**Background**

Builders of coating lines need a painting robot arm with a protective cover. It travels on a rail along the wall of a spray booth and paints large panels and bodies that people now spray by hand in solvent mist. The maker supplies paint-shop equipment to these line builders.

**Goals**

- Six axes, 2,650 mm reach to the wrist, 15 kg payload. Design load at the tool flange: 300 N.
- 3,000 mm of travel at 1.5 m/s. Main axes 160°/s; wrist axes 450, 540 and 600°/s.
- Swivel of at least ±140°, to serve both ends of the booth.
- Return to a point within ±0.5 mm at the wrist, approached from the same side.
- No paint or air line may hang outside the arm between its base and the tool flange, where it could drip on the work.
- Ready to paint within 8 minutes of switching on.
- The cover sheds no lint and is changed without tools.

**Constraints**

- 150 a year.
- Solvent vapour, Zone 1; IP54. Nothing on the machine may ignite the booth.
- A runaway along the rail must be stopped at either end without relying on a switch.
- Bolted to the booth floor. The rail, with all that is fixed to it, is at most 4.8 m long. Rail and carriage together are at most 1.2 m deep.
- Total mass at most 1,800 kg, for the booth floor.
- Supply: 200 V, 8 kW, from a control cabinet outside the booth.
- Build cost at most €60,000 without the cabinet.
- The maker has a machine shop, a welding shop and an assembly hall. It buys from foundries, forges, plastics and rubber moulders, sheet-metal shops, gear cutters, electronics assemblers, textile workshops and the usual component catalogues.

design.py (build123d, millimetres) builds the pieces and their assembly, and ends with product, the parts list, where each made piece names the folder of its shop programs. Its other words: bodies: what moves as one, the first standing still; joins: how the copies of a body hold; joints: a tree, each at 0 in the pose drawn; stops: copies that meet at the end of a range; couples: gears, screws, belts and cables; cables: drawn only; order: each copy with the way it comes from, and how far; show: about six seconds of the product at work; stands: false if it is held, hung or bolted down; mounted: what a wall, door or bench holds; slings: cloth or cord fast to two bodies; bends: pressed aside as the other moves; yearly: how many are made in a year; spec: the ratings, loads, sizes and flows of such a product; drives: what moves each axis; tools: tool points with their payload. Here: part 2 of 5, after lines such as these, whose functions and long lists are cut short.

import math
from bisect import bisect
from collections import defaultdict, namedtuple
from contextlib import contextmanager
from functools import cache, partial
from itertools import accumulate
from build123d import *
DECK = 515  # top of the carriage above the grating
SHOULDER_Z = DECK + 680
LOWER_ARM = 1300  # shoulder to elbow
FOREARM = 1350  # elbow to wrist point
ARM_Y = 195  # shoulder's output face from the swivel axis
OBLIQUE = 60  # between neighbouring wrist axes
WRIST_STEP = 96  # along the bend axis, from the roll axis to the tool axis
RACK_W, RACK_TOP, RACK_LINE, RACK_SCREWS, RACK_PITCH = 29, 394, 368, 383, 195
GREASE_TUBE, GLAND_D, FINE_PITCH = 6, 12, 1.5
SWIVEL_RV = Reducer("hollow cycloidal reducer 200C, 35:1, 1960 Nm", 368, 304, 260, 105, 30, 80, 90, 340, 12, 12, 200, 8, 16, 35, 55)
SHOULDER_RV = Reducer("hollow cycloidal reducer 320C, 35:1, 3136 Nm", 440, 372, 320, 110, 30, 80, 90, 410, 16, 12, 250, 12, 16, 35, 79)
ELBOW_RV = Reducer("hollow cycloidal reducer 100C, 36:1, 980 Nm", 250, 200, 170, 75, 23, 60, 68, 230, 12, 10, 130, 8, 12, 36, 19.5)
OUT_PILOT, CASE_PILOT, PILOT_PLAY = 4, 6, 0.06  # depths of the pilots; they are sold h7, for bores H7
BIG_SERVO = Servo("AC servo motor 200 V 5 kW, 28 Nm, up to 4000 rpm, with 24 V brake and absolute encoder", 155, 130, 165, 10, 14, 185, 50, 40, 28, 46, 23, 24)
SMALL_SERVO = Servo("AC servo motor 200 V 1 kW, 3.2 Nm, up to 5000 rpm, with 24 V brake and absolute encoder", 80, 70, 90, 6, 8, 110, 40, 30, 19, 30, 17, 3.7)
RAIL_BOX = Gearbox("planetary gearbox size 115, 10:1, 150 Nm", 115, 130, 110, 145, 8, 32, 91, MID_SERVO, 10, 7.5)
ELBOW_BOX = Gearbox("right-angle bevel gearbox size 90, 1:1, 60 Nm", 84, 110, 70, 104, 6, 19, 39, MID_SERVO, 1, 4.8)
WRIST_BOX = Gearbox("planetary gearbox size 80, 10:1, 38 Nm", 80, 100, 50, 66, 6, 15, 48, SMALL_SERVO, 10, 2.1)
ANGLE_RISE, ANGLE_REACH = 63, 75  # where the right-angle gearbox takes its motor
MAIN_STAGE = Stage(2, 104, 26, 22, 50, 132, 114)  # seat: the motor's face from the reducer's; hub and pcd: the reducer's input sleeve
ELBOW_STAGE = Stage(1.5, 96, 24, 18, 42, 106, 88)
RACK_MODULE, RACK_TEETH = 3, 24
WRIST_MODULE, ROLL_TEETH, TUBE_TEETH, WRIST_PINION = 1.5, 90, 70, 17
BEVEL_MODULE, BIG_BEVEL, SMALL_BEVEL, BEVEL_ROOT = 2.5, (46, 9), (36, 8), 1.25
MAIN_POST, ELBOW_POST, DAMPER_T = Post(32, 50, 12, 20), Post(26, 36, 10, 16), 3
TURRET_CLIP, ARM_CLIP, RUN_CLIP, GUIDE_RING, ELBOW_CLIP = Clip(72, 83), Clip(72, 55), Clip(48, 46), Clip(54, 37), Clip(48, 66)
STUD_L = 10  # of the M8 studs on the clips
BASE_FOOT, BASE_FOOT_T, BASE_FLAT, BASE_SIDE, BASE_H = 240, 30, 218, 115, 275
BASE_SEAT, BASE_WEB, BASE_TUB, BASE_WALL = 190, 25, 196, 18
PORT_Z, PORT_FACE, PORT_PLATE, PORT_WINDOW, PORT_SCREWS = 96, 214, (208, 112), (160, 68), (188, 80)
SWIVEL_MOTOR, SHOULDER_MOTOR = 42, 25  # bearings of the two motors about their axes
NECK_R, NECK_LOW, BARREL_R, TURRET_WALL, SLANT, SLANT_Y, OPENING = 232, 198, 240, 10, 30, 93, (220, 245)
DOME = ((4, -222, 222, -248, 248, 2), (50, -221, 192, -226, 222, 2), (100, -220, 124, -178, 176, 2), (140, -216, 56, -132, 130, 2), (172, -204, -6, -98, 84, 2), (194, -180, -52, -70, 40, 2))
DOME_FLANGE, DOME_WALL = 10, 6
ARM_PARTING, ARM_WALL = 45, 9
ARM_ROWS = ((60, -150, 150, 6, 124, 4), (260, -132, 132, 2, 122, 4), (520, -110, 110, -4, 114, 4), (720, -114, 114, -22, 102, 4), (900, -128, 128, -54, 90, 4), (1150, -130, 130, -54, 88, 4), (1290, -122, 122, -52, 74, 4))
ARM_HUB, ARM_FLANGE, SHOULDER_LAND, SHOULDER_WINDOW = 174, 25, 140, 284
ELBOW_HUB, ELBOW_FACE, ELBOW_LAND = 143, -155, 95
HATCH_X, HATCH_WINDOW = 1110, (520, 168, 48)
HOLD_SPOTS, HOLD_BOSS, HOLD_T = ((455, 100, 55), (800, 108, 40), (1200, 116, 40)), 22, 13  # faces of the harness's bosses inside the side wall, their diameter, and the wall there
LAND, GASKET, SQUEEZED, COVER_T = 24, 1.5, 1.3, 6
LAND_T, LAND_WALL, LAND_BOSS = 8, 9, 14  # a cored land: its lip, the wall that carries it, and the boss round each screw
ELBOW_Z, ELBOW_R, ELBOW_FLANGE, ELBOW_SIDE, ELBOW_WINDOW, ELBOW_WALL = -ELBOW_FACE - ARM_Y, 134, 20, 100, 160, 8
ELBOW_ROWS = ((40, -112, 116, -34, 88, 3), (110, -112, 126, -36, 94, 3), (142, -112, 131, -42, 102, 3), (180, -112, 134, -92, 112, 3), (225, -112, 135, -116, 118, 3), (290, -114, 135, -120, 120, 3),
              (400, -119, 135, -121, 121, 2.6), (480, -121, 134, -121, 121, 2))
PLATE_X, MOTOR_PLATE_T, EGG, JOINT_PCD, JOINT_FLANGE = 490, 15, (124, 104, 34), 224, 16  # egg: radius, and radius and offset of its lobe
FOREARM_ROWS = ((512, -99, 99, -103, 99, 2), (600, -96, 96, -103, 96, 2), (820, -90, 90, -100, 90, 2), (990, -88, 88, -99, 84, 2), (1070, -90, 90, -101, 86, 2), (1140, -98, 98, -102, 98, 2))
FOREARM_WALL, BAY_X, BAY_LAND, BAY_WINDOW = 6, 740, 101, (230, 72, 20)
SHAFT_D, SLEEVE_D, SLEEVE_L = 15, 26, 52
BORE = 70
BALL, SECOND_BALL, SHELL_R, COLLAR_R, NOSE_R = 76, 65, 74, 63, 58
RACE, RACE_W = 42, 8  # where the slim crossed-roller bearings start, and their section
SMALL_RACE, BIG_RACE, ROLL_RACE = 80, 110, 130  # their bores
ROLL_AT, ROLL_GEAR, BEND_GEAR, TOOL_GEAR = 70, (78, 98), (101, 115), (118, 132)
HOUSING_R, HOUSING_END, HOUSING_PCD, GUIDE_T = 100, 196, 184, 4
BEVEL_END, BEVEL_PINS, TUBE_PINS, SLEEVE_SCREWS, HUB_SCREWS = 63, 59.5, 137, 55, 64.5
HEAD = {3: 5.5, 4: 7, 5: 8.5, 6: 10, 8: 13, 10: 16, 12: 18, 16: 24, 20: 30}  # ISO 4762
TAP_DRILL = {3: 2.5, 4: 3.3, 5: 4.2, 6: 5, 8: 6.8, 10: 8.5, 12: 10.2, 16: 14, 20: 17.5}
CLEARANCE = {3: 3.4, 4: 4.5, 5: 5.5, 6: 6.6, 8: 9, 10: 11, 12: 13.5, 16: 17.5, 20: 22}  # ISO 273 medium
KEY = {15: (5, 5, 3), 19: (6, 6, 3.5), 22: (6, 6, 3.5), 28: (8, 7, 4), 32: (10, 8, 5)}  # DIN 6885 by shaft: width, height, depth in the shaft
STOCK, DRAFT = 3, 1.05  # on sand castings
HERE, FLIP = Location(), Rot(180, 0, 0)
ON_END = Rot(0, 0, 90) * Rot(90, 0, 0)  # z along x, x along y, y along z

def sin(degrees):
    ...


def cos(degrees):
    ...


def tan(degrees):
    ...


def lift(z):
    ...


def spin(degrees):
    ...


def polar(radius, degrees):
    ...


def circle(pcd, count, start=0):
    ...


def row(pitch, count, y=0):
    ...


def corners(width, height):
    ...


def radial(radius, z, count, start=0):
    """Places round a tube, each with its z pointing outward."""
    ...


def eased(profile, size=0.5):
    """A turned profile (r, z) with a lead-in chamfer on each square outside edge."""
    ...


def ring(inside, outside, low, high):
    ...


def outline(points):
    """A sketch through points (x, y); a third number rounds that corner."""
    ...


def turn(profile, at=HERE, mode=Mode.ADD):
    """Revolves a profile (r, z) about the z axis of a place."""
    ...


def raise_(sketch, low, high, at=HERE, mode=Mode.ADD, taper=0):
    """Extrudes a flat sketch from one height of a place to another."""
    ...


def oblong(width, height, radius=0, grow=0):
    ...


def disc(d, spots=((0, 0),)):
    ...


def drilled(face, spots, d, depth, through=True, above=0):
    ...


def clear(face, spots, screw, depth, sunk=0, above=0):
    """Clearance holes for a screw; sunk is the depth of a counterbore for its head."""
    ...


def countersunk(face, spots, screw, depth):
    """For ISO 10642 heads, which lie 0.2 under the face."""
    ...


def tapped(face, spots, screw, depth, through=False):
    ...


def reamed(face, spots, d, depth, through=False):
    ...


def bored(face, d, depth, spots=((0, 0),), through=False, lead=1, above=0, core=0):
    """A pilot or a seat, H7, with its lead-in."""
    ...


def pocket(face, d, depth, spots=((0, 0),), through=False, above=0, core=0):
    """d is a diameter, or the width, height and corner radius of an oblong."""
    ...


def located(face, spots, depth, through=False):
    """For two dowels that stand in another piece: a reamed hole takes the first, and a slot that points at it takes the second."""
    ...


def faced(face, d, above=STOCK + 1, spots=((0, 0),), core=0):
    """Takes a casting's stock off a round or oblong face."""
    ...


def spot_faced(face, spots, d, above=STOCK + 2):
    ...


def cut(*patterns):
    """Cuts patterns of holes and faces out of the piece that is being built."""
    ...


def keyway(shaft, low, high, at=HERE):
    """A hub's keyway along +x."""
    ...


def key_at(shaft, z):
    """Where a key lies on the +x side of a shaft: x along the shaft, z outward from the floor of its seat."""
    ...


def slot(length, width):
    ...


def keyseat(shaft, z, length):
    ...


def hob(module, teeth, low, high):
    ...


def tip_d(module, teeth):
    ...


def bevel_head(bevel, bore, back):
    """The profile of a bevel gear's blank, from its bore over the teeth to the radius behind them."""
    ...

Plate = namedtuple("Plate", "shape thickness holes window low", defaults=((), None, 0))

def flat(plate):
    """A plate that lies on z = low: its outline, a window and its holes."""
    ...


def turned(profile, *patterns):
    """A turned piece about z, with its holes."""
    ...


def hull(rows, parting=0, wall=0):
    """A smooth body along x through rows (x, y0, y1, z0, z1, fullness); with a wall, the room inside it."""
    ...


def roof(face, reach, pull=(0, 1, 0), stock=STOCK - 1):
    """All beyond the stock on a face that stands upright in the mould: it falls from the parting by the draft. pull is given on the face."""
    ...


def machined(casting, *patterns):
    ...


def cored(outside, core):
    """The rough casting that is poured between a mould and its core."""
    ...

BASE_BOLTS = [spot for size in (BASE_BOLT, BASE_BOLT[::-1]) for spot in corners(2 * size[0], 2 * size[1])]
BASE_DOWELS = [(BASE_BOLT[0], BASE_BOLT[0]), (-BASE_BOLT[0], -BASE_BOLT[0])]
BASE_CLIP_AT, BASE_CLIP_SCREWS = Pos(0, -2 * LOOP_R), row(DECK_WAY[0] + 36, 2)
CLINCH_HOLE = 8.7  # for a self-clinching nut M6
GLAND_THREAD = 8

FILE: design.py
def make_tube_gland():
    """Its rubber insert closes round the grease tube."""
    with BuildPart() as part:
        turn([(0, -GLAND_THREAD), (GLAND_D / 2, -GLAND_THREAD), (GLAND_D / 2, 0), (7, 0), (7, 16), (5, 19), (0, 19)])
        raise_(outline(circle(15 / cos(30), 6)), 0, 14)
        raise_(disc(GREASE_TUBE), -GLAND_THREAD, 19, mode=Mode.SUBTRACT)
    return part.part


def make_gland_plug():
    with BuildPart() as part:
        turn([(0, -GLAND_THREAD), (GLAND_D / 2, -GLAND_THREAD), (GLAND_D / 2, 0), (8, 0), (8, 2), (7, 3), (0, 3)])
        hexagon_socket(6, -2, 3)
    return part.part


CLIP_TAP = tapped(FLIP, [(0, 0)], 6, 8, True)


def make_cable_clip():
    with BuildPart() as part:
        raise_(oblong(20, 76, 4), 0, 8, Pos(0, 26))
        raise_(disc(44), -10, 10, Pos(0, 40, 24) * Rot(0, 90, 0))
        raise_(disc(32), -10, 10, Pos(0, 40, 24) * Rot(0, 90, 0), Mode.SUBTRACT)
        cut(CLIP_TAP)
    return part.part


# ======== Bought drive units. Reducers: z = 0 is the output face, the motor lies toward +z and +x.
# Motors and gearboxes: z = 0 is the mounting face, the shaft points to -z.

def stage_of(rv):
    return ELBOW_STAGE if rv is ELBOW_RV else MAIN_STAGE


def centres(stage):
    return stage.module * (stage.wheel + stage.pinion) / 2


def case_spots(rv):
    return circle(rv.case_pcd, rv.case_n, 180 / rv.case_n)


def case_holes(rv):
    return clear(lift(rv.height - rv.lip) * FLIP, case_spots(rv), rv.case_m, rv.lip)


def out_taps(rv):
    return tapped(FLIP, circle(rv.out_pcd, rv.out_n, 180 / rv.out_n), rv.out_m, 1.5 * rv.out_m + 4)


def hub_taps(rv):
    return tapped(lift(rv.height + 7), circle(stage_of(rv).pcd, 6), 6, 16)


RECESS, RUN = 14, 0.05  # room for the pinion's screw; running play


def reducer_case(rv):
    """Pin ring and flange, with the outer races of both main bearings."""
    r, rim, top = (rv.out - PILOT_PLAY) / 2 + RUN, (rv.flange - PILOT_PLAY) / 2, rv.height
    return turned(eased([(r + 10, 8), (rv.body / 2, 8), (rv.body / 2, top - rv.lip), (rim, top - rv.lip), (rim, top), (rv.case_pcd / 2 - 12, top), (rv.case_pcd / 2 - 12, top - RECESS),
                         (r, top - RECESS), (r, top - 26 - RUN), (r - 12, top - 26 - RUN), (r - 12, 34 + RUN), (r, 34 + RUN), (r, 20), (r + 10, 20)], 1), case_holes(rv))


def reducer_output(rv):
    """The carrier with its flange, and the centre tube that keeps the grease off the cables."""
    r, top, hub = (rv.out - PILOT_PLAY) / 2, rv.height, stage_of(rv).hub / 2 + RUN
    end = top + stage_of(rv).seat - 5
    return turned(eased([(rv.bore / 2, 0), (r, 0), (r, 34), (r - 12, 34), (r - 12, top - 26), (r, top - 26), (r, top - RECESS), (hub, top - RECESS), (hub, top - 24), (hub + 4, top - 24),
                         (hub + 4, top - 36), (rv.tube / 2, top - 36), (rv.tube / 2, end), (rv.bore / 2, end)], 1), out_taps(rv))


def reducer_input(rv):
    top, hub = rv.height, stage_of(rv).hub / 2
    return turned([(rv.tube / 2 + 1, top - 36 + RUN), (hub + 4, top - 36 + RUN), (hub + 4, top - 24 - RUN), (hub, top - 24 - RUN), (hub, top + 6.5), (hub - 0.5, top + 7), (rv.tube / 2 + 1, top + 7)], hub_taps(rv))


Seal = namedtuple("Seal", "shaft bore width")
SWIVEL_SEAL, SHOULDER_SEAL, ELBOW_SEAL = (Seal(rv.out - PILOT_PLAY, rv.out - PILOT_PLAY + 20 + 2 * RUN, 12) for rv in (SWIVEL_RV, SHOULDER_RV, ELBOW_RV))
TUBE_SEAL, ELBOW_TUBE_SEAL = Seal(SWIVEL_RV.tube, 110, 10), Seal(ELBOW_RV.tube, 85, 8)


def lip_seal(seal):
    r, out, w = seal.shaft / 2, seal.bore / 2, seal.width
    deep = out - r
    return turned([(r + 0.2 * deep, 0), (out, 0), (out, w), (out - 0.2 * deep, w), (out - 0.2 * deep, 0.3 * w), (r + 0.4 * deep, 0.3 * w), (r + 0.3 * deep, w), (r + 0.1 * deep, w), (r, 0.7 * w)])


def trimmed(square, d):
    """A square flange with its corners turned off."""
    with BuildSketch() as sketch:
        Rectangle(square, square)
        Circle(d / 2, mode=Mode.INTERSECT)
    return sketch.sketch


def flange_of(servo):
    return trimmed(servo.square, servo.pcd + 2.3 * servo.m)


def octagon(servo):
    across = servo.pcd - HEAD[servo.m] - 3
    with BuildSketch() as sketch:
        Rectangle(servo.square, servo.square)
        Rectangle(across, across, rotation=45, mode=Mode.INTERSECT)
    return sketch.sketch


def motor_holes(servo):
    return clear(lift(servo.flange), circle(servo.pcd, 4, 45), servo.m, servo.flange)


def servo_length(servo):
    return servo.stator + servo.brake + servo.encoder


def servo_stator(servo):
    with BuildPart() as part:
        raise_(flange_of(servo), 0, servo.flange)
        raise_(octagon(servo), servo.flange, servo.stator)
        turn(eased(ring(0, servo.pilot - PILOT_PLAY, -3.5, 0)))
        journal, gap = servo.shaft / 2 + 3 + RUN, 0.28 * servo.square + 1
        turn([(0, -4), (journal, -4), (journal, 24), (gap, 24), (gap, servo.stator - 20), (journal, servo.stator - 20), (journal, servo.stator), (0, servo.stator)], mode=Mode.SUBTRACT)
        cut(motor_holes(servo))
    return part.part


PINION_SHOULDER = 21  # from the big motor's face


def shaft_tap(shaft, reach):
    return tapped(lift(-reach) * FLIP, [(0, 0)], 8 if shaft > 20 else 6, 18)


def servo_rotor(servo):
    """Shaft, magnets and brake disc."""
    journal, drum, end = servo.shaft / 2 + 3, 0.28 * servo.square, servo.stator + servo.brake
    shoulder = -PINION_SHOULDER if servo is BIG_SERVO else -2
    with BuildPart() as part:
        turn([(0, -servo.reach), (servo.shaft / 2 - 0.5, -servo.reach), (servo.shaft / 2, 0.5 - servo.reach), (servo.shaft / 2, shoulder), (journal, shoulder), (journal, 24 + RUN), (drum, 24 + RUN),
              (drum, servo.stator - 20 - RUN), (journal, servo.stator - 20 - RUN), (journal, servo.stator + 6), (drum, servo.stator + 6), (drum, servo.stator + 12), (5, servo.stator + 12), (5, end + 12), (0, end + 12)])
        if servo is BIG_SERVO:
            keyseat(servo.shaft, -(PINION_SHOULDER + servo.reach) / 2, MAIN_KEY)
            cut(shaft_tap(servo.shaft, servo.reach))
        else:
            raise_(slot(servo.reach - 12, KEY[servo.shaft][0]), 0, KEY[servo.shaft][1], key_at(servo.shaft, -servo.reach / 2 - 3))  # sold with its key
    return part.part


def servo_brake(servo):
    with BuildPart() as part:
        raise_(octagon(servo), servo.stator, servo.stator + servo.brake)
        raise_(disc(0.56 * servo.square + 4), servo.stator, servo.stator + 12.3, mode=Mode.SUBTRACT)
        raise_(disc(12), servo.stator, servo.stator + servo.brake, mode=Mode.SUBTRACT)
    return part.part


SIGNAL_PLUG, SOCKET_L, PLUG_L = 17, 10, 34


def sockets(servo):
    """Power and signal sockets: z points out of each, from its root."""
    if servo is BIG_SERVO:
        return [Pos(-45, y, servo_length(servo) - servo.encoder / 2) * Rot(0, -90, 0) for y in (16, -16)]
    return [Pos(-0.12 * servo.square, y * 0.16 * servo.square, servo_length(servo)) for y in (1, -1)]


def servo_encoder(servo):
    end = servo.stator + servo.brake
    side = 90 if servo is BIG_SERVO else 0.7 * servo.square
    with BuildPart() as part:
        raise_(oblong(side, side, 0.15 * side), end, end + servo.encoder)
        raise_(disc(10 + 2 * RUN), end, end + 13, mode=Mode.SUBTRACT)
        for at, d in zip(sockets(servo), (servo.plug, SIGNAL_PLUG)):
            raise_(disc(d), 0, SOCKET_L, at)
    return part.part


def round_plug(d):
    """A keyed circular plug with its coupling nut."""
    r = d / 2 + 2
    return turned([(d / 2, 0), (r, 0), (r, 14), (r - 1.5, 15), (r - 1.5, PLUG_L - 6), (r - 4, PLUG_L), (0, PLUG_L), (0, SOCKET_L), (d / 2, SOCKET_L)])


BOX_FLANGE = 10
MAIN_KEY, RAIL_KEY, ELBOW_KEY, SHAFT_KEY = 20, 22, 16, 18


def motor_seat(box):
    """Where a gearbox takes its motor."""
    return Pos(ANGLE_REACH, 0, ANGLE_RISE) * Rot(0, 90, 0) if box is ELBOW_BOX else lift(box.length)


def box_motor_taps(box):
    return tapped(motor_seat(box), circle(box.servo.pcd, 4, 45), box.servo.m, 12, True)


def flange_turn(box):
    """The rail gearbox's flange stands across its motor's, so that a key reaches its screws."""
    return 45 * (box is RAIL_BOX)


def box_holes(box):
    spots = circle(box.pcd, 4, flange_turn(box) + 45)
    return tapped(FLIP, spots, box.m, 12) if box is WRIST_BOX else clear(lift(BOX_FLANGE), spots, box.m, BOX_FLANGE)


def gear_width(box):
    """How much of a gearbox's shaft is left for what it drives."""
    return {RAIL_BOX: RACK_W - 3, ELBOW_BOX: ELBOW_STAGE.width + 3, WRIST_BOX: SLEEVE_L / 2 - 1}[box]


def hub_end(box):
    """How far the input reaches into the gearbox."""
    return -box.servo.reach - (18.5 if box is ELBOW_BOX else 10)


def gearbox_case(box):
    servo, seat, hub = box.servo, motor_seat(box), box.servo.shaft / 2 + 6 + RUN
    journal = box.shaft / 2 + 3 + RUN
    with BuildPart() as part:
        raise_(disc(box.body), 0, box.length - 12 * (box is not ELBOW_BOX))
        if box is not WRIST_BOX:
            raise_(trimmed(0.88 * box.pcd + 2, box.pcd + 2.3 * box.m), 0, BOX_FLANGE, spin(flange_turn(box)))
        turn(eased(ring(0, box.pilot - PILOT_PLAY, -8, 0)))
        raise_(flange_of(servo), -12, 0, seat)
        raise_(disc(56), -ANGLE_REACH + 25, -12, seat)
        turn([(0, 0), (servo.pilot / 2, 0), (servo.pilot / 2, -4), (hub, -4), (hub, -servo.reach - 2), (hub + 3, -servo.reach - 2), (hub + 3, hub_end(box)), (0, hub_end(box))], seat, Mode.SUBTRACT)
        top = carrier_top(box) + RUN
        turn([(0, -8), (journal, -8), (journal, 20), (journal + 8, 20), (journal + 8, top), (0, top)], mode=Mode.SUBTRACT)
        cut(box_holes(box), box_motor_taps(box))
    return part.part


def carrier_top(box):
    return ANGLE_RISE + 16 if box is ELBOW_BOX else box.length - box.servo.reach - 10.5


def box_key(box):
    return {RAIL_BOX: RAIL_KEY, ELBOW_BOX: ELBOW_KEY, WRIST_BOX: SHAFT_KEY}[box]


def gearbox_output(box):
    r, shoulder = box.shaft / 2, gear_width(box) - box.reach
    with BuildPart() as part:
        turn([(0, -box.reach), (r - 0.5, -box.reach), (r, 0.5 - box.reach), (r, shoulder), (r + 3, shoulder), (r + 3, 20 + RUN), (r + 11, 20 + RUN), (r + 11, carrier_top(box)), (0, carrier_top(box))])
        keyseat(box.shaft, gear_width(box) / 2 - box.reach, box_key(box))
        if box is not WRIST_BOX:
            cut(shaft_tap(box.shaft, box.reach))
    return part.part


def gearbox_input(box):
    """The keyed hollow shaft that takes the motor's, in the motor's coordinates."""
    r, deep = box.servo.shaft / 2, -box.servo.reach
    with BuildPart() as part:
        turn([(r, -6), (r + 6, -6), (r + 6, deep - 2 - RUN), (r + 9, deep - 2 - RUN), (r + 9, hub_end(box) + RUN), (0, hub_end(box) + RUN), (0, deep - 1), (r, deep - 1)])
        keyway(box.servo.shaft, deep, -6)
    return part.part


def parallel_key(shaft, length):
    with BuildPart() as part:
        raise_(slot(length, KEY[shaft][0]), 0, KEY[shaft][1])
    return part.part


WASHER_T = 3


def end_washer(shaft):
    return turned(ring(CLEARANCE[8 if shaft > 20 else 6], shaft + 6, 0, WASHER_T))


def cap_screw(d, length):
    with BuildPart() as part:
        turn([(0, -length), (d / 2 - min(0.6, 0.12 * d), -length), (d / 2, min(0.6, 0.12 * d) - length), (d / 2, 0), (HEAD[d] / 2, 0), (HEAD[d] / 2, 0.9 * d), (0.45 * HEAD[d], d), (0, d)])
        hexagon_socket({3: 2.5, 4: 3, 5: 4, 6: 5, 8: 6, 10: 8, 12: 10, 16: 14, 20: 17}[d], 0.45 * d, d)
    return part.part


def hexagon_socket(flats, low, high):
    raise_(outline(circle(flats / cos(30), 6)), low, high, mode=Mode.SUBTRACT)


def sunk_screw(d, length):
    with BuildPart() as part:
        turn([(0, -length), (0.4 * d, -length), (d / 2, 0.1 * d - length), (d / 2, -0.62 * d), (1.12 * d, 0), (0, 0)])
        hexagon_socket({3: 2, 4: 2.5}[d], -0.44 * d, 0)
    return part.part


def button_screw(d, length):
    with BuildPart() as part:
        turn([(0, -length), (0.4 * d, -length), (d / 2, 0.1 * d - length), (d / 2, 0), (0.875 * d, 0), (0.875 * d, 0.08 * d), (0.79 * d, 0.22 * d), (0.35 * d, 0.55 * d), (0, 0.55 * d)])
        hexagon_socket(4, 0.22 * d, 0.55 * d)
    return part.part


BOLT_WASHER, BONDED_SEAL = (13, 24, 2.5), (6.7, 11, 1.3)


def washer(bore, outside, thick):
    return turned(ring(bore, outside, 0, thick))


def make_clinch_nut():
    return turned([(3, -0.9), (CLINCH_HOLE / 2, -0.9), (CLINCH_HOLE / 2, 0), (5.5, 0), (5.5, 4), (3, 4)])


def dowel(d, length):
    return turned([(0, 0), (0.4 * d, 0), (d / 2, 0.1 * d), (d / 2, length - 0.1 * d), (0.4 * d, length), (0, length)])


def bearing_ring(bore, outside, width, outer):
    deep, r = (outside - bore) / 2, bore / 2
    side, ridge = r + 0.38 * deep, r + 0.7 * deep
    if outer:
        side = r + 0.62 * deep
        flank = width * 0.25 * (ridge - side) / (0.32 * deep)
        return turned([(side, 0), (outside / 2 - 0.3, 0), (outside / 2, 0.3), (outside / 2, width - 0.3), (outside / 2 - 0.3, width), (side, width),
                       (side, width / 2 + flank + 0.03), (ridge + 0.03, width / 2), (side, width / 2 - flank - 0.03)])
    return turned([(r + 0.3, 0), (side, 0), (side, 0.25 * width), (ridge, width / 2), (side, 0.75 * width), (side, width), (r + 0.3, width), (r, width - 0.3), (r, 0.3)])


def roller_ring(bore, outer):
    return bearing_ring(bore, bore + 2 * RACE_W, RACE_W, outer)


# ======== Spur gears of the main axes and of the rail

def centre_gear_profile(stage, tube):
    return eased([(stage.hub / 2, 0), (tip_d(stage.module, stage.wheel) / 2, 0), (tip_d(stage.module, stage.wheel) / 2, stage.width), (tube / 2 + 1, stage.width), (tube / 2 + 1, 3), (stage.hub / 2, 3)])


def centre_gear_holes(stage):
    return clear(lift(stage.width), circle(stage.pcd, 6), 6, stage.width - 3, 7)


def centre_gear(stage, tube):
    with BuildPart() as part:
        turn(centre_gear_profile(stage, tube))
        hob(stage.module, stage.wheel, 0, stage.width)
        cut(centre_gear_holes(stage))
    return part.part


def make_centre_gear():
    return centre_gear(MAIN_STAGE, SWIVEL_RV.tube)


def make_elbow_centre_gear():
    return centre_gear(ELBOW_STAGE, ELBOW_RV.tube)


Pinion = namedtuple("Pinion", "module teeth width bore")
MAIN_PINION = Pinion(MAIN_STAGE.module, MAIN_STAGE.pinion, BIG_SERVO.reach - PINION_SHOULDER + 1, BIG_SERVO.shaft)
ELBOW_PINION = Pinion(ELBOW_STAGE.module, ELBOW_STAGE.pinion, gear_width(ELBOW_BOX) + 1, ELBOW_BOX.shaft)
RACK_PINION = Pinion(RACK_MODULE, RACK_TEETH, gear_width(RAIL_BOX) + 1, RAIL_BOX.shaft)


def pinion_profile(gear):
    return eased(ring(gear.bore, tip_d(gear.module, gear.teeth), 0, gear.width))


def keyed_pinion(gear):
    with BuildPart() as part:
        turn(pinion_profile(gear))
        hob(gear.module, gear.teeth, 0, gear.width)
        keyway(gear.bore, 0, gear.width)
    return part.part


def make_main_pinion():
    return keyed_pinion(MAIN_PINION)


def make_elbow_pinion():
    return keyed_pinion(ELBOW_PINION)


def make_rack_pinion():
    return keyed_pinion(RACK_PINION)


# ======== Stops, grease fittings, clips and lugs

def post_of(rv):
    return ELBOW_POST if rv is ELBOW_RV else MAIN_POST


def post_profile(post):
    """One sleeve stands on a reducer bolt, one on the other link; they meet just beyond the axis's range."""
    return eased(ring(CLEARANCE[post.screw], post.d, 0, post.length))


def post_hole(post):
    return clear(lift(post.length), [(0, 0)], post.screw, post.length, post.sunk)


def post_grip(post):
    return post.length - post.sunk


def post_tap(post, face, spot):
    return tapped(face, [spot], post.screw, {12: 23, 10: 17.5}[post.screw])


def make_stop_sleeve():
    return turned(post_profile(MAIN_POST), post_hole(MAIN_POST))


def make_elbow_stop_sleeve():
    return turned(post_profile(ELBOW_POST), post_hole(ELBOW_POST))


def damper(post):
    """Stretched over the outer half of a sleeve."""
    return turned(ring(post.d - 0.6, post.d + 2 * DAMPER_T, post.length / 2 - 1, post.length - 1))


def grease_ways(places, wall):
    """Into a gear chamber: an M6 mouth, drilled on through the wall."""
    return drilled(HERE, places, TAP_DRILL[6], wall + 2), tapped(HERE, places, 6, 10)


NIPPLE_THREAD = 5.5


def make_grease_nipple():
    with BuildPart() as part:
        turn([(0, -NIPPLE_THREAD), (3, -NIPPLE_THREAD), (3, 3), (2, 4.5), (2, 6), (3.25, 7.5), (3.25, 8.5), (1.5, 10.5), (0, 10.5)])
        raise_(outline(circle(7 / cos(30), 6)), 0, 3)
    return part.part


def set_screw(d, length):
    with BuildPart() as part:
        turn(eased(ring(0, d, -length, 0)))
        hexagon_socket(d / 2, -0.6 * d, 0)
    return part.part


def clip_seat(face, spot):
    """A spot face and a tapped hole for a clip's stud; the harness runs along its x."""
    return spot_faced(face, [spot], 20, STOCK), tapped(face, [spot], 8, STUD_L + 2)


def harness_clip(clip):
    with BuildPart() as part:
        turn([(0, -STUD_L), (4, -STUD_L), (4, 0), (7.5, 0), (7.5, 6), (4, 6), (4, clip.height), (0, clip.height)])
        raise_(disc(clip.bore + 8), -10, 10, lift(clip.height) * ON_END)
        raise_(disc(clip.bore), -10, 10, lift(clip.height) * ON_END, Mode.SUBTRACT)
    return part.part


BASE_CLIP_HOLES = clear(lift(6), BASE_CLIP_SCREWS, 6, 6)


def make_base_clip():
    """It bridges the deck's opening; the harness runs down through it."""
    with BuildPart() as part:
        raise_(oblong(2 * BASE_CLIP_SCREWS[1][0] + 24, 30, 6), 0, 6)
        raise_(disc(TURRET_CLIP.bore + 8), 0, 20)
        raise_(disc(TURRET_CLIP.bore), 0, 20, mode=Mode.SUBTRACT)
        cut(BASE_CLIP_HOLES)
    return part.part


def bushing(bore, hole, length):
    """Lines a plate's hole; its collar lies on the plate."""
    return turned([(bore / 2, -length), (hole / 2, -length), (hole / 2, 0), (hole / 2 + 2, 0), (hole / 2 + 2, 2), (bore / 2, 2)])


LUG_BARREL = Pos(-11, 0, 8)


def make_earth_lug():
    with BuildPart() as part:
        raise_(slot(21, 11), 0, 1, Pos(-5, 0))
        raise_(disc(6), -LUG_BARREL.position.Z, 0, LUG_BARREL)
        raise_(disc(6.4), 0, 1, mode=Mode.SUBTRACT)
    return part.part


# ======== Base: z = 0 is the carriage's deck

BASE_FLOOR = BASE_SEAT + OUT_PILOT
PORTS = [spin(bearing) * Pos(PORT_FACE, 0, PORT_Z) * ON_END for bearing in (0, -90, 180)]  # battery, connector, purge unit; y is up
PORT_SPOTS = corners(*PORT_SCREWS)
FOOT_BOLTS = clear(FLIP, BASE_BOLTS, 20, BASE_FOOT_T + 2)
SWIVEL_BOLTS = clear(lift(BASE_SEAT - BASE_WEB) * FLIP, circle(SWIVEL_RV.out_pcd, SWIVEL_RV.out_n, 180 / SWIVEL_RV.out_n), SWIVEL_RV.out_m, BASE_WEB)
SWIVEL_STOP_AT = polar(-SWIVEL_RV.case_pcd / 2 - DAMPER_T, SWIVEL_MOTOR + 180 / SWIVEL_RV.case_n)
SWIVEL_STOP, BASE_EARTH = post_tap(MAIN_POST, lift(BASE_FLOOR), SWIVEL_STOP_AT), tapped(lift(BASE_SEAT - BASE_WEB) * FLIP, [Pos(0, 64) * spin(-90)], 6, 11)
PORT_TAPS = [tapped(port, PORT_SPOTS, 6, 10.5) for port in PORTS]
BASE_CUTS = (faced(FLIP, (2 * BASE_FOOT + 16, 2 * BASE_FOOT + 16, 40), core=300), reamed(FLIP, [(x, -y) for x, y in BASE_DOWELS], 12, 16),
             spot_faced(HERE, SWIVEL_BOLTS.at, 28), SWIVEL_BOLTS, spot_faced(HERE, BASE_EARTH.at, 34), BASE_EARTH,
             pocket(lift(BASE_FLOOR), 2 * BASE_TUB - 12, 0, above=STOCK, core=SWIVEL_RV.out - 10), bored(lift(BASE_FLOOR), SWIVEL_RV.out, OUT_PILOT, above=STOCK, core=SWIVEL_RV.bore), SWIVEL_STOP,
             spot_faced(lift(BASE_FOOT_T), BASE_BOLTS, 36), FOOT_BOLTS, *(pocket(port, (PORT_PLATE[0] + 4, PORT_PLATE[1] + 4, 10), 0, above=4, core=PORT_WINDOW[1] - 8) for port in PORTS),
             *(pocket(port, (*PORT_WINDOW, 12), BASE_WALL + 3, through=True, above=4) for port in PORTS), *PORT_TAPS)


def eight_sides(flats, side, radius):
    return outline([(x * a, y * b, radius) for x, y in ((1, 1), (-1, 1), (-1, -1), (1, -1)) for a, b in ((flats, side), (side, flats))[::x * y]])


@cache
def base_outside():
    """An eight-sided chamber on a square foot; above its web, a round tub shields the reducer."""
    foot, floor = BASE_FOOT_T + 2, BASE_FLOOR + STOCK
    with BuildPart() as part:
        raise_(oblong(2 * BASE_FOOT, 2 * BASE_FOOT, 20), -STOCK, foot, taper=DRAFT)
        raise_(eight_sides(BASE_FLAT, BASE_SIDE, 20), foot, floor, taper=DRAFT)
        fillet(part.faces().filter_by(Plane.XY).sort_by(Axis.Z)[1].inner_wires()[0].edges(), 4)
        turn([(BASE_TUB - 7, floor - 1), (BASE_TUB + 16, floor - 1), (BASE_TUB + 14, BASE_H, 4), (BASE_TUB + 3, BASE_H, 4), (BASE_TUB, floor, 6), (BASE_TUB - 7, floor)])
    return part.part


@cache
def base_core():
    under = BASE_SEAT - BASE_WEB - 2
    with BuildPart() as part:
        raise_(eight_sides(BASE_FLAT - BASE_WALL, BASE_SIDE - 8, 20), -STOCK, under + 12, taper=1.5)
        fillet(part.faces().sort_by(Axis.Z)[-1].edges(), 8)
        turn([(0, under), (125, under), (175, under + 13), (0, under + 13)], mode=Mode.SUBTRACT)
        raise_(disc(44, [SWIVEL_STOP_AT]), under - 6, under + 13, mode=Mode.SUBTRACT)  # a boss under the stop
        turn([(0, under), (SWIVEL_RV.bore / 2 + 4, under), (SWIVEL_RV.bore / 2 + 1, under + 75), (0, under + 75)])
        extrude(part.faces().sort_by(Axis.Z)[0], 50, taper=5)
    return part.part


def make_base():
    return machined(cored(base_outside(), base_core()), *BASE_CUTS)


# ======== Gear chambers: what each casting that carries a reducer's case has behind it, in the reducer's coordinates

def mount_of(rv, drive):
    """The face that the reducer's case bolts on; z points to the reducer."""
    return drive * lift(rv.height) * FLIP


def seat_of(rv, drive):
    """The face that the motor or its gearbox bolts on; z points to the motor."""
    return drive * Pos(centres(stage_of(rv)), 0, rv.height + stage_of(rv).seat)


def case_taps(rv, drive):
    return tapped(mount_of(rv, drive), case_spots(rv), rv.case_m, 2 * rv.case_m - 1)


def seat_taps(rv, drive, motor):
    return tapped(seat_of(rv, drive), circle(motor.pcd, 4, 45), motor.m, 1.8 * motor.m)


def gear_room(rv):
    """Diameter and depth of the cored chamber."""
    return rv.case_pcd - 40, stage_of(rv).width + 8


def chamber_core(rv, drive, reach):
    """The core of the chamber and of the cable way; its print stands out by reach."""
    r, deep, stage = gear_room(rv)[0] / 2, gear_room(rv)[1], stage_of(rv)
    turn([(0, reach), (r, reach), (r, -deep, 6), (rv.tube / 2 - STOCK, -deep), (rv.tube / 2 - STOCK, -stage.seat - 10), (0, -stage.seat - 10)], mount_of(rv, drive))


def chamber_cuts(rv, drive, motor, seal, pad):
    mount, seat, (room, deep), stage = mount_of(rv, drive), seat_of(rv, drive), gear_room(rv), stage_of(rv)
    pinion = 2 * math.ceil(tip_d(stage.module, stage.pinion) / 2) + 8
    return (bored(mount * lift(CASE_PILOT), rv.flange, CASE_PILOT, core=room), case_taps(rv, drive), pocket(mount * lift(-deep - 1), seal.bore + 12, 0, above=1, core=rv.tube - 2 * STOCK),
            bored(mount * lift(-deep - 1), seal.bore, seal.width + 1, core=rv.tube - 2 * STOCK), pocket(mount * lift(-deep - seal.width - 2), rv.tube + 4, stage.seat - deep - seal.width + STOCK - 1, through=True, core=rv.tube - 2 * STOCK),
            pocket(mount, pinion, stage.seat + STOCK, [(centres(stage), 0)], True), bored(seat, motor.pilot, 5 if motor is BIG_SERVO else 9, above=STOCK, core=pinion), pocket(seat, pad, 0, above=STOCK, core=0.7 * motor.pilot), seat_taps(rv, drive, motor))


# ======== Turret: the origin is where the swivel and shoulder axes cross

SWIVEL_DRIVE = lift(DECK + BASE_SEAT - SHOULDER_Z) * spin(SWIVEL_MOTOR)
SHOULDER_DRIVE = Location(Plane((0, -ARM_Y, 0), x_dir=(-cos(SHOULDER_MOTOR), 0, sin(SHOULDER_MOTOR)), z_dir=(0, 1, 0)))
NECK_Z, CHEEK_Y = DECK + BASE_SEAT + SWIVEL_RV.height - SHOULDER_Z, SHOULDER_RV.height - ARM_Y  # the two reducers' mounting faces
NECK, CHEEK, RIM = Pos(0, 0, NECK_Z - CASE_PILOT) * FLIP, Pos(0, CHEEK_Y - CASE_PILOT, 0) * Rot(90, 0, 0), Pos(0, SLANT_Y, 0) * Rot(SLANT - 90, 0, 0)
BARREL = Rot(-90, 0, 0)  # z along the shoulder axis, away from the lower arm
DOME_SPOTS = [(round(x * (OPENING[0] + 9.5), 1), round(y * (OPENING[1] + 14), 1)) for x, y in circle(2, 12, 15)]
DOME_TAPS = tapped(RIM, DOME_SPOTS, 6, 10.5)
MOTOR_PAD = (BIG_SERVO.square + 7, BIG_SERVO.square + 7, 41)
SHELF = NECK_Z + MAIN_STAGE.seat + 6  # the drum's top under the shoulder's reducer
SWIVEL_GREASE = grease_ways([Pos(x, -112, SHELF + (NECK_R - 74) * tan(DRAFT)) for x in (80, -80)], SHELF + 3 - NECK_Z - gear_room(SWIVEL_RV)[1])
SHOULDER_GREASE = grease_ways([SHOULDER_DRIVE * radial(BARREL_R, SHOULDER_RV.height + 15, 1, bearing)[0] for bearing in (67.5, 157.5)], BARREL_R - gear_room(SHOULDER_RV)[0] / 2)
TURRET_CLIP_SEAT = clip_seat(Pos(-45, CHEEK_Y + MAIN_STAGE.seat, -110) * BARREL, spin(-90))
TURRET_CUTS = (*TURRET_CLIP_SEAT, faced(NECK, 2 * NECK_LOW + 30, 8, core=gear_room(SWIVEL_RV)[0]), faced(CHEEK, 2 * BARREL_R + 4, 8, core=gear_room(SHOULDER_RV)[0]),
               faced(RIM, (2 * BARREL_R + 8, 2 * BARREL_R / cos(SLANT) + 20, BARREL_R - 20), 8, core=2 * OPENING[0] - 40), DOME_TAPS,
               *chamber_cuts(SWIVEL_RV, SWIVEL_DRIVE, BIG_SERVO, TUBE_SEAL, MOTOR_PAD), *chamber_cuts(SHOULDER_RV, SHOULDER_DRIVE, BIG_SERVO, TUBE_SEAL, MOTOR_PAD))


@cache
def turret_outside():
    """A drum on the swivel axis runs into a barrel on the shoulder axis; the mould parts at x = 0."""
    low = NECK_Z - CASE_PILOT - 10
    with BuildPart() as part:
        turn([(0, low), (NECK_LOW, low), (NECK_LOW, NECK_Z + 4, 10), (NECK_R, NECK_Z + 44, 20), (NECK_R, 0), (0, 0)])
        turn(ring(0, 2 * BARREL_R, CHEEK_Y - 20, NECK_R + 30), BARREL)
        add([roof(NECK, NECK_LOW - 12, (1, 0, 0)), roof(RIM, BARREL_R - 20, (1, 0, 0))], mode=Mode.SUBTRACT)
        add(roof(CHEEK, BARREL_R, (1, 0, 0)) & roof(lift(SHELF), NECK_R, (1, 0, 0), 0), mode=Mode.SUBTRACT)
    return part.part


@cache
def turret_core():
    """The motor chamber, with a print through the cover's opening and one through each gear chamber."""
    floor, wall, inner = NECK_Z + MAIN_STAGE.seat + STOCK, CHEEK_Y + MAIN_STAGE.seat + STOCK, BARREL_R - TURRET_WALL
    with BuildPart() as part:
        turn([(0, floor), (NECK_R - TURRET_WALL, floor, 6), (NECK_R - TURRET_WALL, -20), (0, -20)])
        raise_(oblong(600, 300), floor, 0, Pos(0, CHEEK_Y + 12 - 150), Mode.SUBTRACT)
        raise_(disc(2 * BARREL_R + 2), CHEEK_Y - 20, wall, BARREL, Mode.SUBTRACT)
        turn([(0, wall), (inner, wall, 6), (inner, NECK_R + 30), (0, NECK_R + 30)], BARREL)
        split(bisect_by=Plane(RIM).offset(-16), keep=Keep.BOTTOM)  # the rim's thickness closes the cover's tapped holes
        with BuildSketch(Plane(RIM).offset(-16)):
            Ellipse(*OPENING)
        extrude(amount=70)
        raise_(disc(2 * BARREL_R + 2), CHEEK_Y - 20, wall, BARREL, Mode.SUBTRACT)
        raise_(oblong(*MOTOR_PAD, 2), STOCK + 1, 110, seat_of(SHOULDER_RV, SHOULDER_DRIVE))  # the motor's way past the rim
        chamber_core(SWIVEL_RV, SWIVEL_DRIVE, 50)
        chamber_core(SHOULDER_RV, SHOULDER_DRIVE, 50)
    return part.part


def make_turret():
    return machined(cored(turret_outside(), turret_core()), *TURRET_CUTS, *SWIVEL_GREASE, *SHOULDER_GREASE)


def oval(grow):
    """The turret's opening, or the rim round it."""
    with BuildSketch() as sketch:
        Ellipse(OPENING[0] + grow, OPENING[1] + 1.5 * grow)
    return sketch.sketch


UPRIGHT = ON_END.inverse()  # x along z
DOME_HOLES = clear(FLIP, [(x, -y) for x, y in DOME_SPOTS], 6, DOME_FLANGE + 2)
DOME_CUTS = (faced(FLIP, (2 * BARREL_R + 8, 2 * BARREL_R / cos(SLANT) + 8, BARREL_R - 20), core=2 * OPENING[0] - 40), DOME_HOLES, spot_faced(lift(DOME_FLANGE), DOME_SPOTS, 12, 3))


@cache
def dome_outside():
    """The turret's cover: it rises toward the end of the shoulder motor."""
    with BuildPart() as part:
        loft([oval(BARREL_R - OPENING[0] - draft).moved(lift(z)) for z, draft in ((-STOCK, 0), (DOME_FLANGE + 1.5, 0.5))])
        add(hull(DOME).moved(UPRIGHT))
    return part.part

@cache
def dome_core():
    top = DOME[-1]
    with BuildPart() as part:
        add(hull((*DOME[:-1], (top[0] - DOME_WALL, top[1] - 6, top[2] + 12, top[3] - 8, top[4] + 12, 2)), wall=DOME_WALL).moved(UPRIGHT))
        extrude(part.faces().filter_by(Plane.XY).sort_by(Axis.Z)[0], 44)
    return part.part


def make_turret_cover():
    return machined(cored(dome_outside(), dome_core()), *DOME_CUTS)


# ======== Lower arm: x from shoulder to elbow, z outward from the shoulder's output face

def hub(radius, low, high, parting, edge, at=HERE):
    """A drum along the pull, with draft from the parting and a rounded upper edge."""
    turn([(0, low), (radius - (parting - low) * tan(DRAFT), low), (radius, parting), (radius - (high - parting) * tan(DRAFT), high, edge), (0, high)], at)


def out_bolts(rv, face, flange):
    return clear(face * lift(flange), circle(rv.out_pcd, rv.out_n, 180 / rv.out_n), rv.out_m, flange)


def output_cuts(rv, face, flange, radius):
    """The seat for a reducer's output flange; face has its z pointing into the casting."""
    rim, bolts = face * lift(-OUT_PILOT) * FLIP, out_bolts(rv, face, flange)
    return faced(rim * spin(90), 2 * radius + 2, core=rv.out - 10), bored(rim, rv.out, OUT_PILOT, above=STOCK, core=rv.bore), spot_faced(HERE, bolts.at, 27, 3), bolts


Hatch = namedtuple("Hatch", "face window spots")  # window: a diameter, or width, height and corner radius


def window(hatch, grow=0):
    return oblong(*hatch.window, grow) if isinstance(hatch.window, tuple) else disc(hatch.window + 2 * grow)


def hatch_taps(hatch):
    return tapped(hatch.face, hatch.spots, 6, 10.5)


def hatch_cuts(hatch):
    """The gasket's land is faced; the window stays as it is cored."""
    size = hatch.window
    if isinstance(size, tuple):
        return faced(hatch.face * spin(90), (size[1] + 2 * LAND + 8, size[0] + 2 * LAND + 8, size[2] + LAND), core=size[1]), hatch_taps(hatch)
    return faced(hatch.face * spin(90), size + 2 * LAND + 8, core=size), hatch_taps(hatch)


def round_hatch(face, d, count):
    return Hatch(face, d, circle(d + LAND + 2, count, 180 / count))


def long_hatch(face, size, count):
    return Hatch(face, size, [*(spot for side in (1, -1) for spot in row((size[0] - 2 * size[2]) / (count - 1), count, side * (size[1] + LAND + 2) / 2)), *row(size[0] + LAND + 2, 2)])


def land(hatch, low):
    """The raised frame that a cover lies on."""
    extrude(window(hatch, LAND).moved(hatch.face * lift(STOCK)), hatch.face.position.Z + STOCK - low, dir=(0, 0, -1), taper=-DRAFT)


def window_core(hatch, low):
    """Leaves a frame under the land for the cover's screws, and carries the core through the window."""
    raise_(window(hatch, LAND - 2), -17, 5, hatch.face, Mode.SUBTRACT)
    raise_(window(hatch), low - hatch.face.position.Z, 45, hatch.face)


def land_relief(hatch):
    """The part of a core that hollows that frame between its screws, so that it freezes with the walls round it."""
    with BuildPart() as relief:
        with BuildSketch() as room:
            add(window(hatch, LAND - LAND_WALL))
            add(disc(LAND_BOSS, hatch.spots), mode=Mode.SUBTRACT)
            fillet([v for v in room.vertices() if min(math.dist((v.X, v.Y), spot) for spot in hatch.spots) < LAND_BOSS], 3)
        extrude(amount=-LAND)
        fillet(relief.faces().sort_by(Axis.Z)[-1].edges(), 2)
    return relief.part.moved(hatch.face * lift(-LAND_T))


SHOULDER_HATCH, ARM_HATCH = round_hatch(lift(SHOULDER_LAND), SHOULDER_WINDOW, 8), long_hatch(Pos(HATCH_X, 0, ELBOW_LAND), HATCH_WINDOW, 4)
ELBOW_DRIVE = Pos(LOWER_ARM, 0, ELBOW_FACE) * spin(180)
ELBOW_MOUNT, ELBOW_SEAT = ELBOW_FACE + ELBOW_RV.height, ELBOW_FACE + ELBOW_RV.height + ELBOW_STAGE.seat
STOP_BOSS, ARM_CLIP_SEAT = 10, clip_seat(lift(ARM_FLANGE), (110, 0))
ARM_STOP = post_tap(MAIN_POST, lift(-STOP_BOSS) * FLIP, polar(SHOULDER_RV.case_pcd / 2 + DAMPER_T, 3))
ARM_HOLDS = [Pos(spot) * Rot(90, 0, 0) for spot in HOLD_SPOTS]  # z points into the arm
HOLD_TAPS = tapped(HERE, [at * lift(-HOLD_T) * FLIP for at in ARM_HOLDS], 8, HOLD_T, True)
GREASE_Z = ELBOW_MOUNT + 8
ELBOW_GREASE = grease_ways([Pos(LOWER_ARM, 0) * radial(ELBOW_HUB + 0.1 - (ARM_PARTING - GREASE_Z) * tan(DRAFT), GREASE_Z, 1, bearing)[0] for bearing in (60, -60)], ELBOW_HUB - gear_room(ELBOW_RV)[0] / 2)
ARM_CUTS = (*output_cuts(SHOULDER_RV, HERE, ARM_FLANGE, ARM_HUB), spot_faced(HERE, ARM_STOP.at, 34), ARM_STOP, *ARM_CLIP_SEAT, *hatch_cuts(SHOULDER_HATCH), *hatch_cuts(ARM_HATCH),
            faced(mount_of(ELBOW_RV, ELBOW_DRIVE) * lift(CASE_PILOT) * spin(90), 2 * ELBOW_HUB + 2, core=gear_room(ELBOW_RV)[0]),
            *chamber_cuts(ELBOW_RV, ELBOW_DRIVE, ELBOW_BOX, ELBOW_TUBE_SEAL, (100, 100, 12)))


@cache
def arm_outside():
    with BuildPart() as part:
        add(hull(ARM_ROWS, ARM_PARTING))
        hub(ARM_HUB, -OUT_PILOT - STOCK, SHOULDER_LAND - 6, ARM_PARTING, 4)
        land(SHOULDER_HATCH, SHOULDER_LAND - 12)
        hub(ELBOW_HUB, ELBOW_MOUNT - CASE_PILOT - STOCK, ELBOW_LAND - 12, ARM_PARTING, 20, Pos(LOWER_ARM, 0))
        land(ARM_HATCH, ARM_PARTING + 5)
        raise_(disc(46), STOCK - 45, STOCK, ARM_STOP.at[0], taper=1.5)
    return part.part


@cache
def arm_core():
    """One core from hub to hub, carried by prints through both hatches and both cable ways."""
    flange, seat, lip = ARM_FLANGE + 2, ELBOW_SEAT + STOCK, SHOULDER_LAND - 18
    with BuildPart() as part:
        add(hull(ARM_ROWS, ARM_PARTING, ARM_WALL))
        raise_(disc(2 * ARM_HUB - 4), -20, flange, mode=Mode.SUBTRACT)
        raise_(disc(130), -STOP_BOSS - flange, 20, ARM_STOP.at[0], Mode.SUBTRACT)  # the flange runs on under the stop
        raise_(disc(2 * ELBOW_HUB + 8), -80, seat, Pos(LOWER_ARM, 0), Mode.SUBTRACT)
        turn([(0, -50), (SHOULDER_RV.bore / 2 + 2, -50), (SHOULDER_RV.bore / 2 + 2, flange), (ARM_HUB - 11, flange, 8), (ARM_HUB - 11, lip, 8), (0, lip)])
        turn([(0, seat), (ELBOW_HUB - 11, seat, 6), (ELBOW_HUB - 11, ELBOW_LAND - 24, 12), (0, ELBOW_LAND - 24)], Pos(LOWER_ARM, 0))
        for at in ARM_HOLDS:
            raise_(disc(HOLD_BOSS), 0, HOLD_T, at * FLIP, Mode.SUBTRACT, taper=-30)
        window_core(SHOULDER_HATCH, ARM_PARTING)
        window_core(ARM_HATCH, ARM_PARTING - 5)
        add([land_relief(SHOULDER_HATCH), land_relief(ARM_HATCH)])
        chamber_core(ELBOW_RV, ELBOW_DRIVE, 50)
    return part.part


def make_lower_arm():
    return machined(cored(arm_outside(), arm_core()), *ARM_CUTS, *ELBOW_GREASE, HOLD_TAPS)


# ======== Elbow housing: x along the forearm, y down, z away from the lower arm

def wrist_shafts():
    """Bearing from below and radius of the shafts of roll, bend and tool axis."""
    return [(bearing, WRIST_MODULE * (teeth + WRIST_PINION) / 2) for bearing, teeth in ((0, ROLL_TEETH), (120, TUBE_TEETH), (240, TUBE_TEETH))]


SHAFTS = [spin(bearing) * Pos(radius, 0) for bearing, radius in wrist_shafts()]  # on a face across the forearm whose x points down
JOINT = Pos(PLATE_X, 0, 0) * ON_END  # the housing's face for the motor plate
JOINT_SPOTS = [polar(JOINT_PCD / 2, gap + step) for gap in (60, 180, 300) for step in (-27, 0, 27)]
JOINT_DOWELS = [polar(JOINT_PCD / 2, bearing) for bearing in (73.5, 286.5)]
VALVE_HATCH = round_hatch(lift(ELBOW_SIDE), ELBOW_WINDOW, 6)
ELBOW_STOP, ELBOW_CLIP_SEAT = post_tap(ELBOW_POST, lift(ELBOW_Z - OUT_PILOT) * FLIP, polar(ELBOW_RV.case_pcd / 2 + DAMPER_T, 7)), clip_seat(lift(ELBOW_Z + ELBOW_FLANGE), (62, 0))
JOINT_TAPS = tapped(JOINT, JOINT_SPOTS, 8, 16)
ELBOW_CUTS = (*output_cuts(ELBOW_RV, lift(ELBOW_Z), ELBOW_FLANGE, ELBOW_R), ELBOW_STOP, *ELBOW_CLIP_SEAT, *hatch_cuts(VALVE_HATCH), faced(JOINT, 2 * sum(EGG[1:]) + 6, 6, core=160), JOINT_TAPS, reamed(JOINT, JOINT_DOWELS, 6, 10))


def egg(grow=0):
    """The outline of the joint between elbow housing and forearm: its lobe takes the roll axis's motor."""
    radius, lobe, offset = EGG
    angle = math.degrees(math.acos((radius - lobe) / offset))
    big, small = ([(x + (r + grow) * cos(angle), side * (r + grow) * sin(angle)) for side in (1, -1)] for x, r in ((0, radius), (offset, lobe)))
    with BuildSketch() as sketch:
        with BuildLine():
            ThreePointArc(big[0], (-radius - grow, 0), big[1])
            ThreePointArc(small[0], (offset + lobe + grow, 0), small[1])
            for a, b in zip(big, small):
                Line(a, b)
        make_face()
    return sketch.sketch


def flange(sketch, face, thickness, pull):
    """A flange that stands upright in the mould, with stock on its face and draft on both sides."""
    with BuildPart() as part:
        raise_(sketch, -thickness - 10, 10, face)
        add([roof(face, 125, pull), roof(face * lift(-thickness) * Rot(*(180 * v for v in pull)), 125, pull)], mode=Mode.SUBTRACT)
    return part.part


@cache
def elbow_outside():
    with BuildPart() as part:
        add(hull(ELBOW_ROWS))
        hub(ELBOW_R, ELBOW_Z - OUT_PILOT - STOCK, ELBOW_SIDE - 10, 0, 28)
        land(VALVE_HATCH, 50)
        add(flange(egg(), JOINT, 22, (0, 1, 0)))
    return part.part


@cache
def elbow_core():
    floor = ELBOW_Z + ELBOW_FLANGE + 2
    with BuildPart() as part:
        add(hull(ELBOW_ROWS, wall=ELBOW_WALL))
        raise_(disc(2 * ELBOW_R + 4), -80, floor, mode=Mode.SUBTRACT)
        raise_(disc(400), -22, 0, JOINT, Mode.SUBTRACT)
        turn([(0, -90), (ELBOW_RV.bore / 2 + 2, -90), (ELBOW_RV.bore / 2 + 2, floor), (ELBOW_R - 10, floor, 8), (ELBOW_R - 10, ELBOW_SIDE - 19, 22), (0, ELBOW_SIDE - 19)])
        window_core(VALVE_HATCH, 40)
        add(land_relief(VALVE_HATCH))
        raise_(disc(JOINT_PCD - 30), -40, 45, JOINT)
        for shaft in SHAFTS:
            raise_(oblong(SMALL_SERVO.square + 4, SMALL_SERVO.square + 4, 14), -100, 45, JOINT * shaft)
    return part.part


def make_elbow_housing():
    return machined(cored(elbow_outside(), elbow_core()), *ELBOW_CUTS)


PLATE_FACE, PLATE_WAY = lift(MOTOR_PLATE_T), 56  # the way for the hoses
WRIST_BOX_HOLES = clear(PLATE_FACE, [shaft * Pos(spot) for shaft in SHAFTS for spot in circle(WRIST_BOX.pcd, 4, 45)], WRIST_BOX.m, MOTOR_PLATE_T, 6)
MOTOR_PLATE = Plate(egg(), MOTOR_PLATE_T, (bored(PLATE_FACE, WRIST_BOX.pilot, MOTOR_PLATE_T, SHAFTS, True, 0.5), drilled(PLATE_FACE, [(0, 0)], PLATE_WAY, MOTOR_PLATE_T),
                                           clear(PLATE_FACE, JOINT_SPOTS, 8, MOTOR_PLATE_T), *located(PLATE_FACE, JOINT_DOWELS, MOTOR_PLATE_T, True), WRIST_BOX_HOLES))


def make_motor_plate():
    return flat(MOTOR_PLATE)


# ======== Forearm: x along it, z up

DOWNWARD = Rot(0, 90, 0)  # z along the forearm, x down
ROOT, TIP = Pos(PLATE_X + MOTOR_PLATE_T, 0, 0) * DOWNWARD * FLIP, Pos(FOREARM - HOUSING_END - GUIDE_T, 0, 0) * DOWNWARD
BAY_HATCH = long_hatch(Pos(BAY_X, 0, BAY_LAND), BAY_WINDOW, 3)
HOUSING_SPOTS, HOUSING_DOWELS = circle(HOUSING_PCD, 6, 30), [polar(HOUSING_PCD / 2, bearing) for bearing in (60, 300)]
ROOT_SEAT, BACK_FACE = ROOT * lift(-JOINT_FLANGE) * FLIP, (JOINT_PCD - 15, 6)  # the bolts' heads bear on a ring that is faced from behind
TIP_TAPS = tapped(TIP, HOUSING_SPOTS, 6, 13)
FOREARM_CUTS = (faced(ROOT, 2 * sum(EGG[1:]) + 6, 6, core=160), clear(ROOT, JOINT_SPOTS, 8, JOINT_FLANGE + 5), *located(ROOT, JOINT_DOWELS[::-1], 10), *hatch_cuts(BAY_HATCH),
                faced(TIP, 2 * HOUSING_R + 14, 6, core=140), TIP_TAPS, reamed(TIP, HOUSING_DOWELS, 6, 10))


@cache
def forearm_outside():
    with BuildPart() as part:
        add(hull(FOREARM_ROWS))
        add(flange(egg(), ROOT, JOINT_FLANGE, (1, 0, 0)))
        add(flange(disc(2 * HOUSING_R + 2, [(2, 0)]), TIP, 18, (1, 0, 0)))
        land(BAY_HATCH, 40)
    return part.part


@cache
def forearm_core():
    with BuildPart() as part:
        add(hull(FOREARM_ROWS, wall=FOREARM_WALL))
        raise_(disc(400), -20, 0, TIP, Mode.SUBTRACT)
        raise_(disc(2 * FOREARM_ROWS[0][2] - 14, [(2, 0)]), -12, 45, ROOT)
        raise_(disc(HOUSING_PCD - 20), -30, 45, TIP)
        raise_(disc(SLEEVE_D + 5), -30, 45, TIP * SHAFTS[0])
        window_core(BAY_HATCH, 20)
    return part.part


def make_forearm():
    with BuildPart() as part:
        add(cored(forearm_outside(), forearm_core()))
        turn(ring(BACK_FACE[0], 300, 0, BACK_FACE[1]), ROOT_SEAT, Mode.SUBTRACT)
        cut(*FOREARM_CUTS)
    return part.part


# ======== Wrist: two oblique shells round a clear bore. Each piece lies about its own axis

BENT = Location(Plane((0, 0, 0), x_dir=(cos(OBLIQUE), 0, sin(OBLIQUE)), z_dir=(sin(OBLIQUE), 0, -cos(OBLIQUE))))  # from a shell's inlet to its outlet
RACE_END = RACE + RACE_W
NOSE = RACE_END + 1  # the shells' front faces; a retainer's spigot goes in by 1
SMALL_IN, SMALL_OUT, BIG_IN, BIG_OUT, ROLL_IN, ROLL_OUT = (bore / 2 + more for bore in (SMALL_RACE, BIG_RACE, ROLL_RACE) for more in (0, RACE_W))
TIGHT, SNUG = 0.008, 0.005  # a side, on the seats of roller bearings (m5, N6) and ball bearings (k5); a shoulder and a ring or retainer hold each race as well
SMALL_SEAT, BIG_SEAT, ROLL_SEAT, SMALL_SLIP = SMALL_IN + TIGHT, BIG_IN + TIGHT, ROLL_IN + TIGHT, SMALL_IN + 0.025
SMALL_NEST, BIG_NEST, ROLL_NEST = SMALL_OUT - TIGHT, BIG_OUT - TIGHT, ROLL_OUT - TIGHT
HUB_R, RING_W, GROOVE_W, GROOVE_DEEP = SMALL_IN + 3, 1.5, 1.6, 1.5
INNER_END, ROLL_LAND = TOOL_GEAR[1] + 10, ROLL_IN + 3
BEND_RETAINER_SPOTS, TOOL_RETAINER_SPOTS, ROLL_RETAINER_SPOTS = circle(137, 8, 22.5), circle(106, 6), circle(158, 6, 30)


def radial_holes(radius, z, d, depth, start=45):
    return drilled(HERE, radial(radius, z, 4, start), d, depth)


def stub(radius, length, at=HERE):
    """A shell's cast neck, with stock and draft on its end."""
    turn(ring(0, 2 * radius, 0, length + 10), at * spin(90))
    add(roof(at * lift(length), radius), mode=Mode.SUBTRACT)


def ball(radius):
    Sphere(radius, rotation=(0, 0, 180))


SLEEVE_SINKS = countersunk(HERE, radial(SHELL_R, SLEEVE_SCREWS, 8, 22.5), 4, SHELL_R - BIG_OUT + 1)
BEND_RETAINER_TAPS = tapped(BENT * lift(NOSE), BEND_RETAINER_SPOTS, 3, 10)
ROLL_SHELL_CUTS = (faced(lift(ROLL_AT), 2 * SHELL_R + 4, 5, core=100), bored(lift(ROLL_AT), 2 * BIG_NEST, ROLL_AT - RACE, core=2 * BIG_OUT - 12, lead=0.5), pocket(lift(RACE), 2 * BIG_OUT - 6, 13, core=2 * BIG_OUT - 12),
                   faced(BENT * lift(NOSE), 2 * SHELL_R + 4, 5, core=100), bored(BENT * lift(NOSE), 2 * BIG_NEST, NOSE - RACE, core=2 * BIG_OUT - 12, lead=0.5),
                   pocket(BENT * lift(RACE), 2 * BIG_OUT - 6, 13, core=2 * BIG_OUT - 12), BEND_RETAINER_TAPS)
SEAL_LAND = 10  # length of the roll seal's land


@cache
def roll_shell_outside():
    with BuildPart() as part:
        ball(BALL)
        stub(SHELL_R, ROLL_AT)
        stub(SHELL_R - 0.5, NOSE, BENT)
    return part.part


@cache
def roll_shell_core():
    with BuildPart() as part:
        ball(BALL - 8)
        for at, length in ((HERE, ROLL_AT), (BENT, NOSE)):
            raise_(disc(2 * BIG_OUT - 12), 20, length + 40, at)
    return part.part


def make_roll_shell():
    with BuildPart() as part:
        add(cored(roll_shell_outside(), roll_shell_core()))
        turn(ring(2 * ROLL_LAND, 2 * BALL, ROLL_AT - SEAL_LAND, ROLL_AT + 5), mode=Mode.SUBTRACT)
        cut(*ROLL_SHELL_CUTS, SLEEVE_SINKS)
    return part.part


COLLAR_END = WRIST_STEP - RACE_END
HUB_SINKS = countersunk(HERE, radial(COLLAR_R, WRIST_STEP - HUB_SCREWS, 4, 45), 4, COLLAR_R - BIG_IN + 1)
TOOL_RETAINER_TAPS = tapped(BENT * lift(NOSE), TOOL_RETAINER_SPOTS, 3, 7)
BEND_SHELL_CUTS = (faced(lift(COLLAR_END), 2 * COLLAR_R + 4, 5, core=80), bored(lift(COLLAR_END), 2 * BIG_IN + 0.05, ROLL_AT - RACE_END + 0.5, core=2 * SMALL_OUT - 8, lead=0.5),
                   faced(BENT * lift(NOSE), 2 * NOSE_R + 4, 5, core=80), bored(BENT * lift(NOSE), 2 * SMALL_NEST, NOSE - RACE, core=2 * SMALL_OUT - 8, lead=0.5),
                   pocket(BENT * lift(RACE), 2 * SMALL_OUT - 3, 15, core=2 * SMALL_OUT - 8), TOOL_RETAINER_TAPS)


@cache
def bend_shell_outside():
    with BuildPart() as part:
        ball(SECOND_BALL)
        stub(COLLAR_R, COLLAR_END)
        stub(NOSE_R, NOSE, BENT)
    return part.part


@cache
def bend_shell_core():
    with BuildPart() as part:
        ball(SECOND_BALL - 10)
        raise_(disc(2 * BIG_IN - 6), 14, COLLAR_END + 40)
        raise_(disc(2 * SMALL_OUT - 8), 28, NOSE + 40, BENT)
    return part.part


def make_bend_shell():
    with BuildPart() as part:
        add(cored(bend_shell_outside(), bend_shell_core()))
        turn(ring(2 * BIG_IN + 6, 2 * SECOND_BALL + 4, COLLAR_END - 9, COLLAR_END + 5), mode=Mode.SUBTRACT)  # the bend seal's land
        cut(*BEND_SHELL_CUTS, HUB_SINKS)
    return part.part


def small_bevel(end):
    return eased([*bevel_head(SMALL_BEVEL, BORE / 2, HUB_R), (HUB_R, RACE), (SMALL_SEAT, RACE), (SMALL_SEAT, end), (BORE / 2, end)])


def big_bevel(behind):
    """A big head on its journal; inside it is the seat of a small bearing, with the groove for its ring."""
    groove = RACE - GROOVE_W
    return (*bevel_head(BIG_BEVEL, SMALL_NEST, BIG_IN + 2), (BIG_IN + 2, RACE), (BIG_SEAT, RACE), *behind, (SMALL_OUT - 3, RACE_END), (SMALL_NEST, RACE_END), (SMALL_NEST, RACE),
            (SMALL_OUT + GROOVE_DEEP, RACE), (SMALL_OUT + GROOVE_DEEP, groove), (SMALL_NEST, groove))


TUBE_TIP = tip_d(WRIST_MODULE, TUBE_TEETH) / 2
INNER_TUBE, WRIST_BEVEL = small_bevel(INNER_END), small_bevel(BEVEL_END)
IDLER_BEVEL = eased([*bevel_head(SMALL_BEVEL, BORE / 2, HUB_R), (HUB_R, COLLAR_END), (SMALL_SLIP, COLLAR_END), (SMALL_SLIP, WRIST_STEP - BEVEL_END - 0.5), (BORE / 2, WRIST_STEP - BEVEL_END - 0.5)])
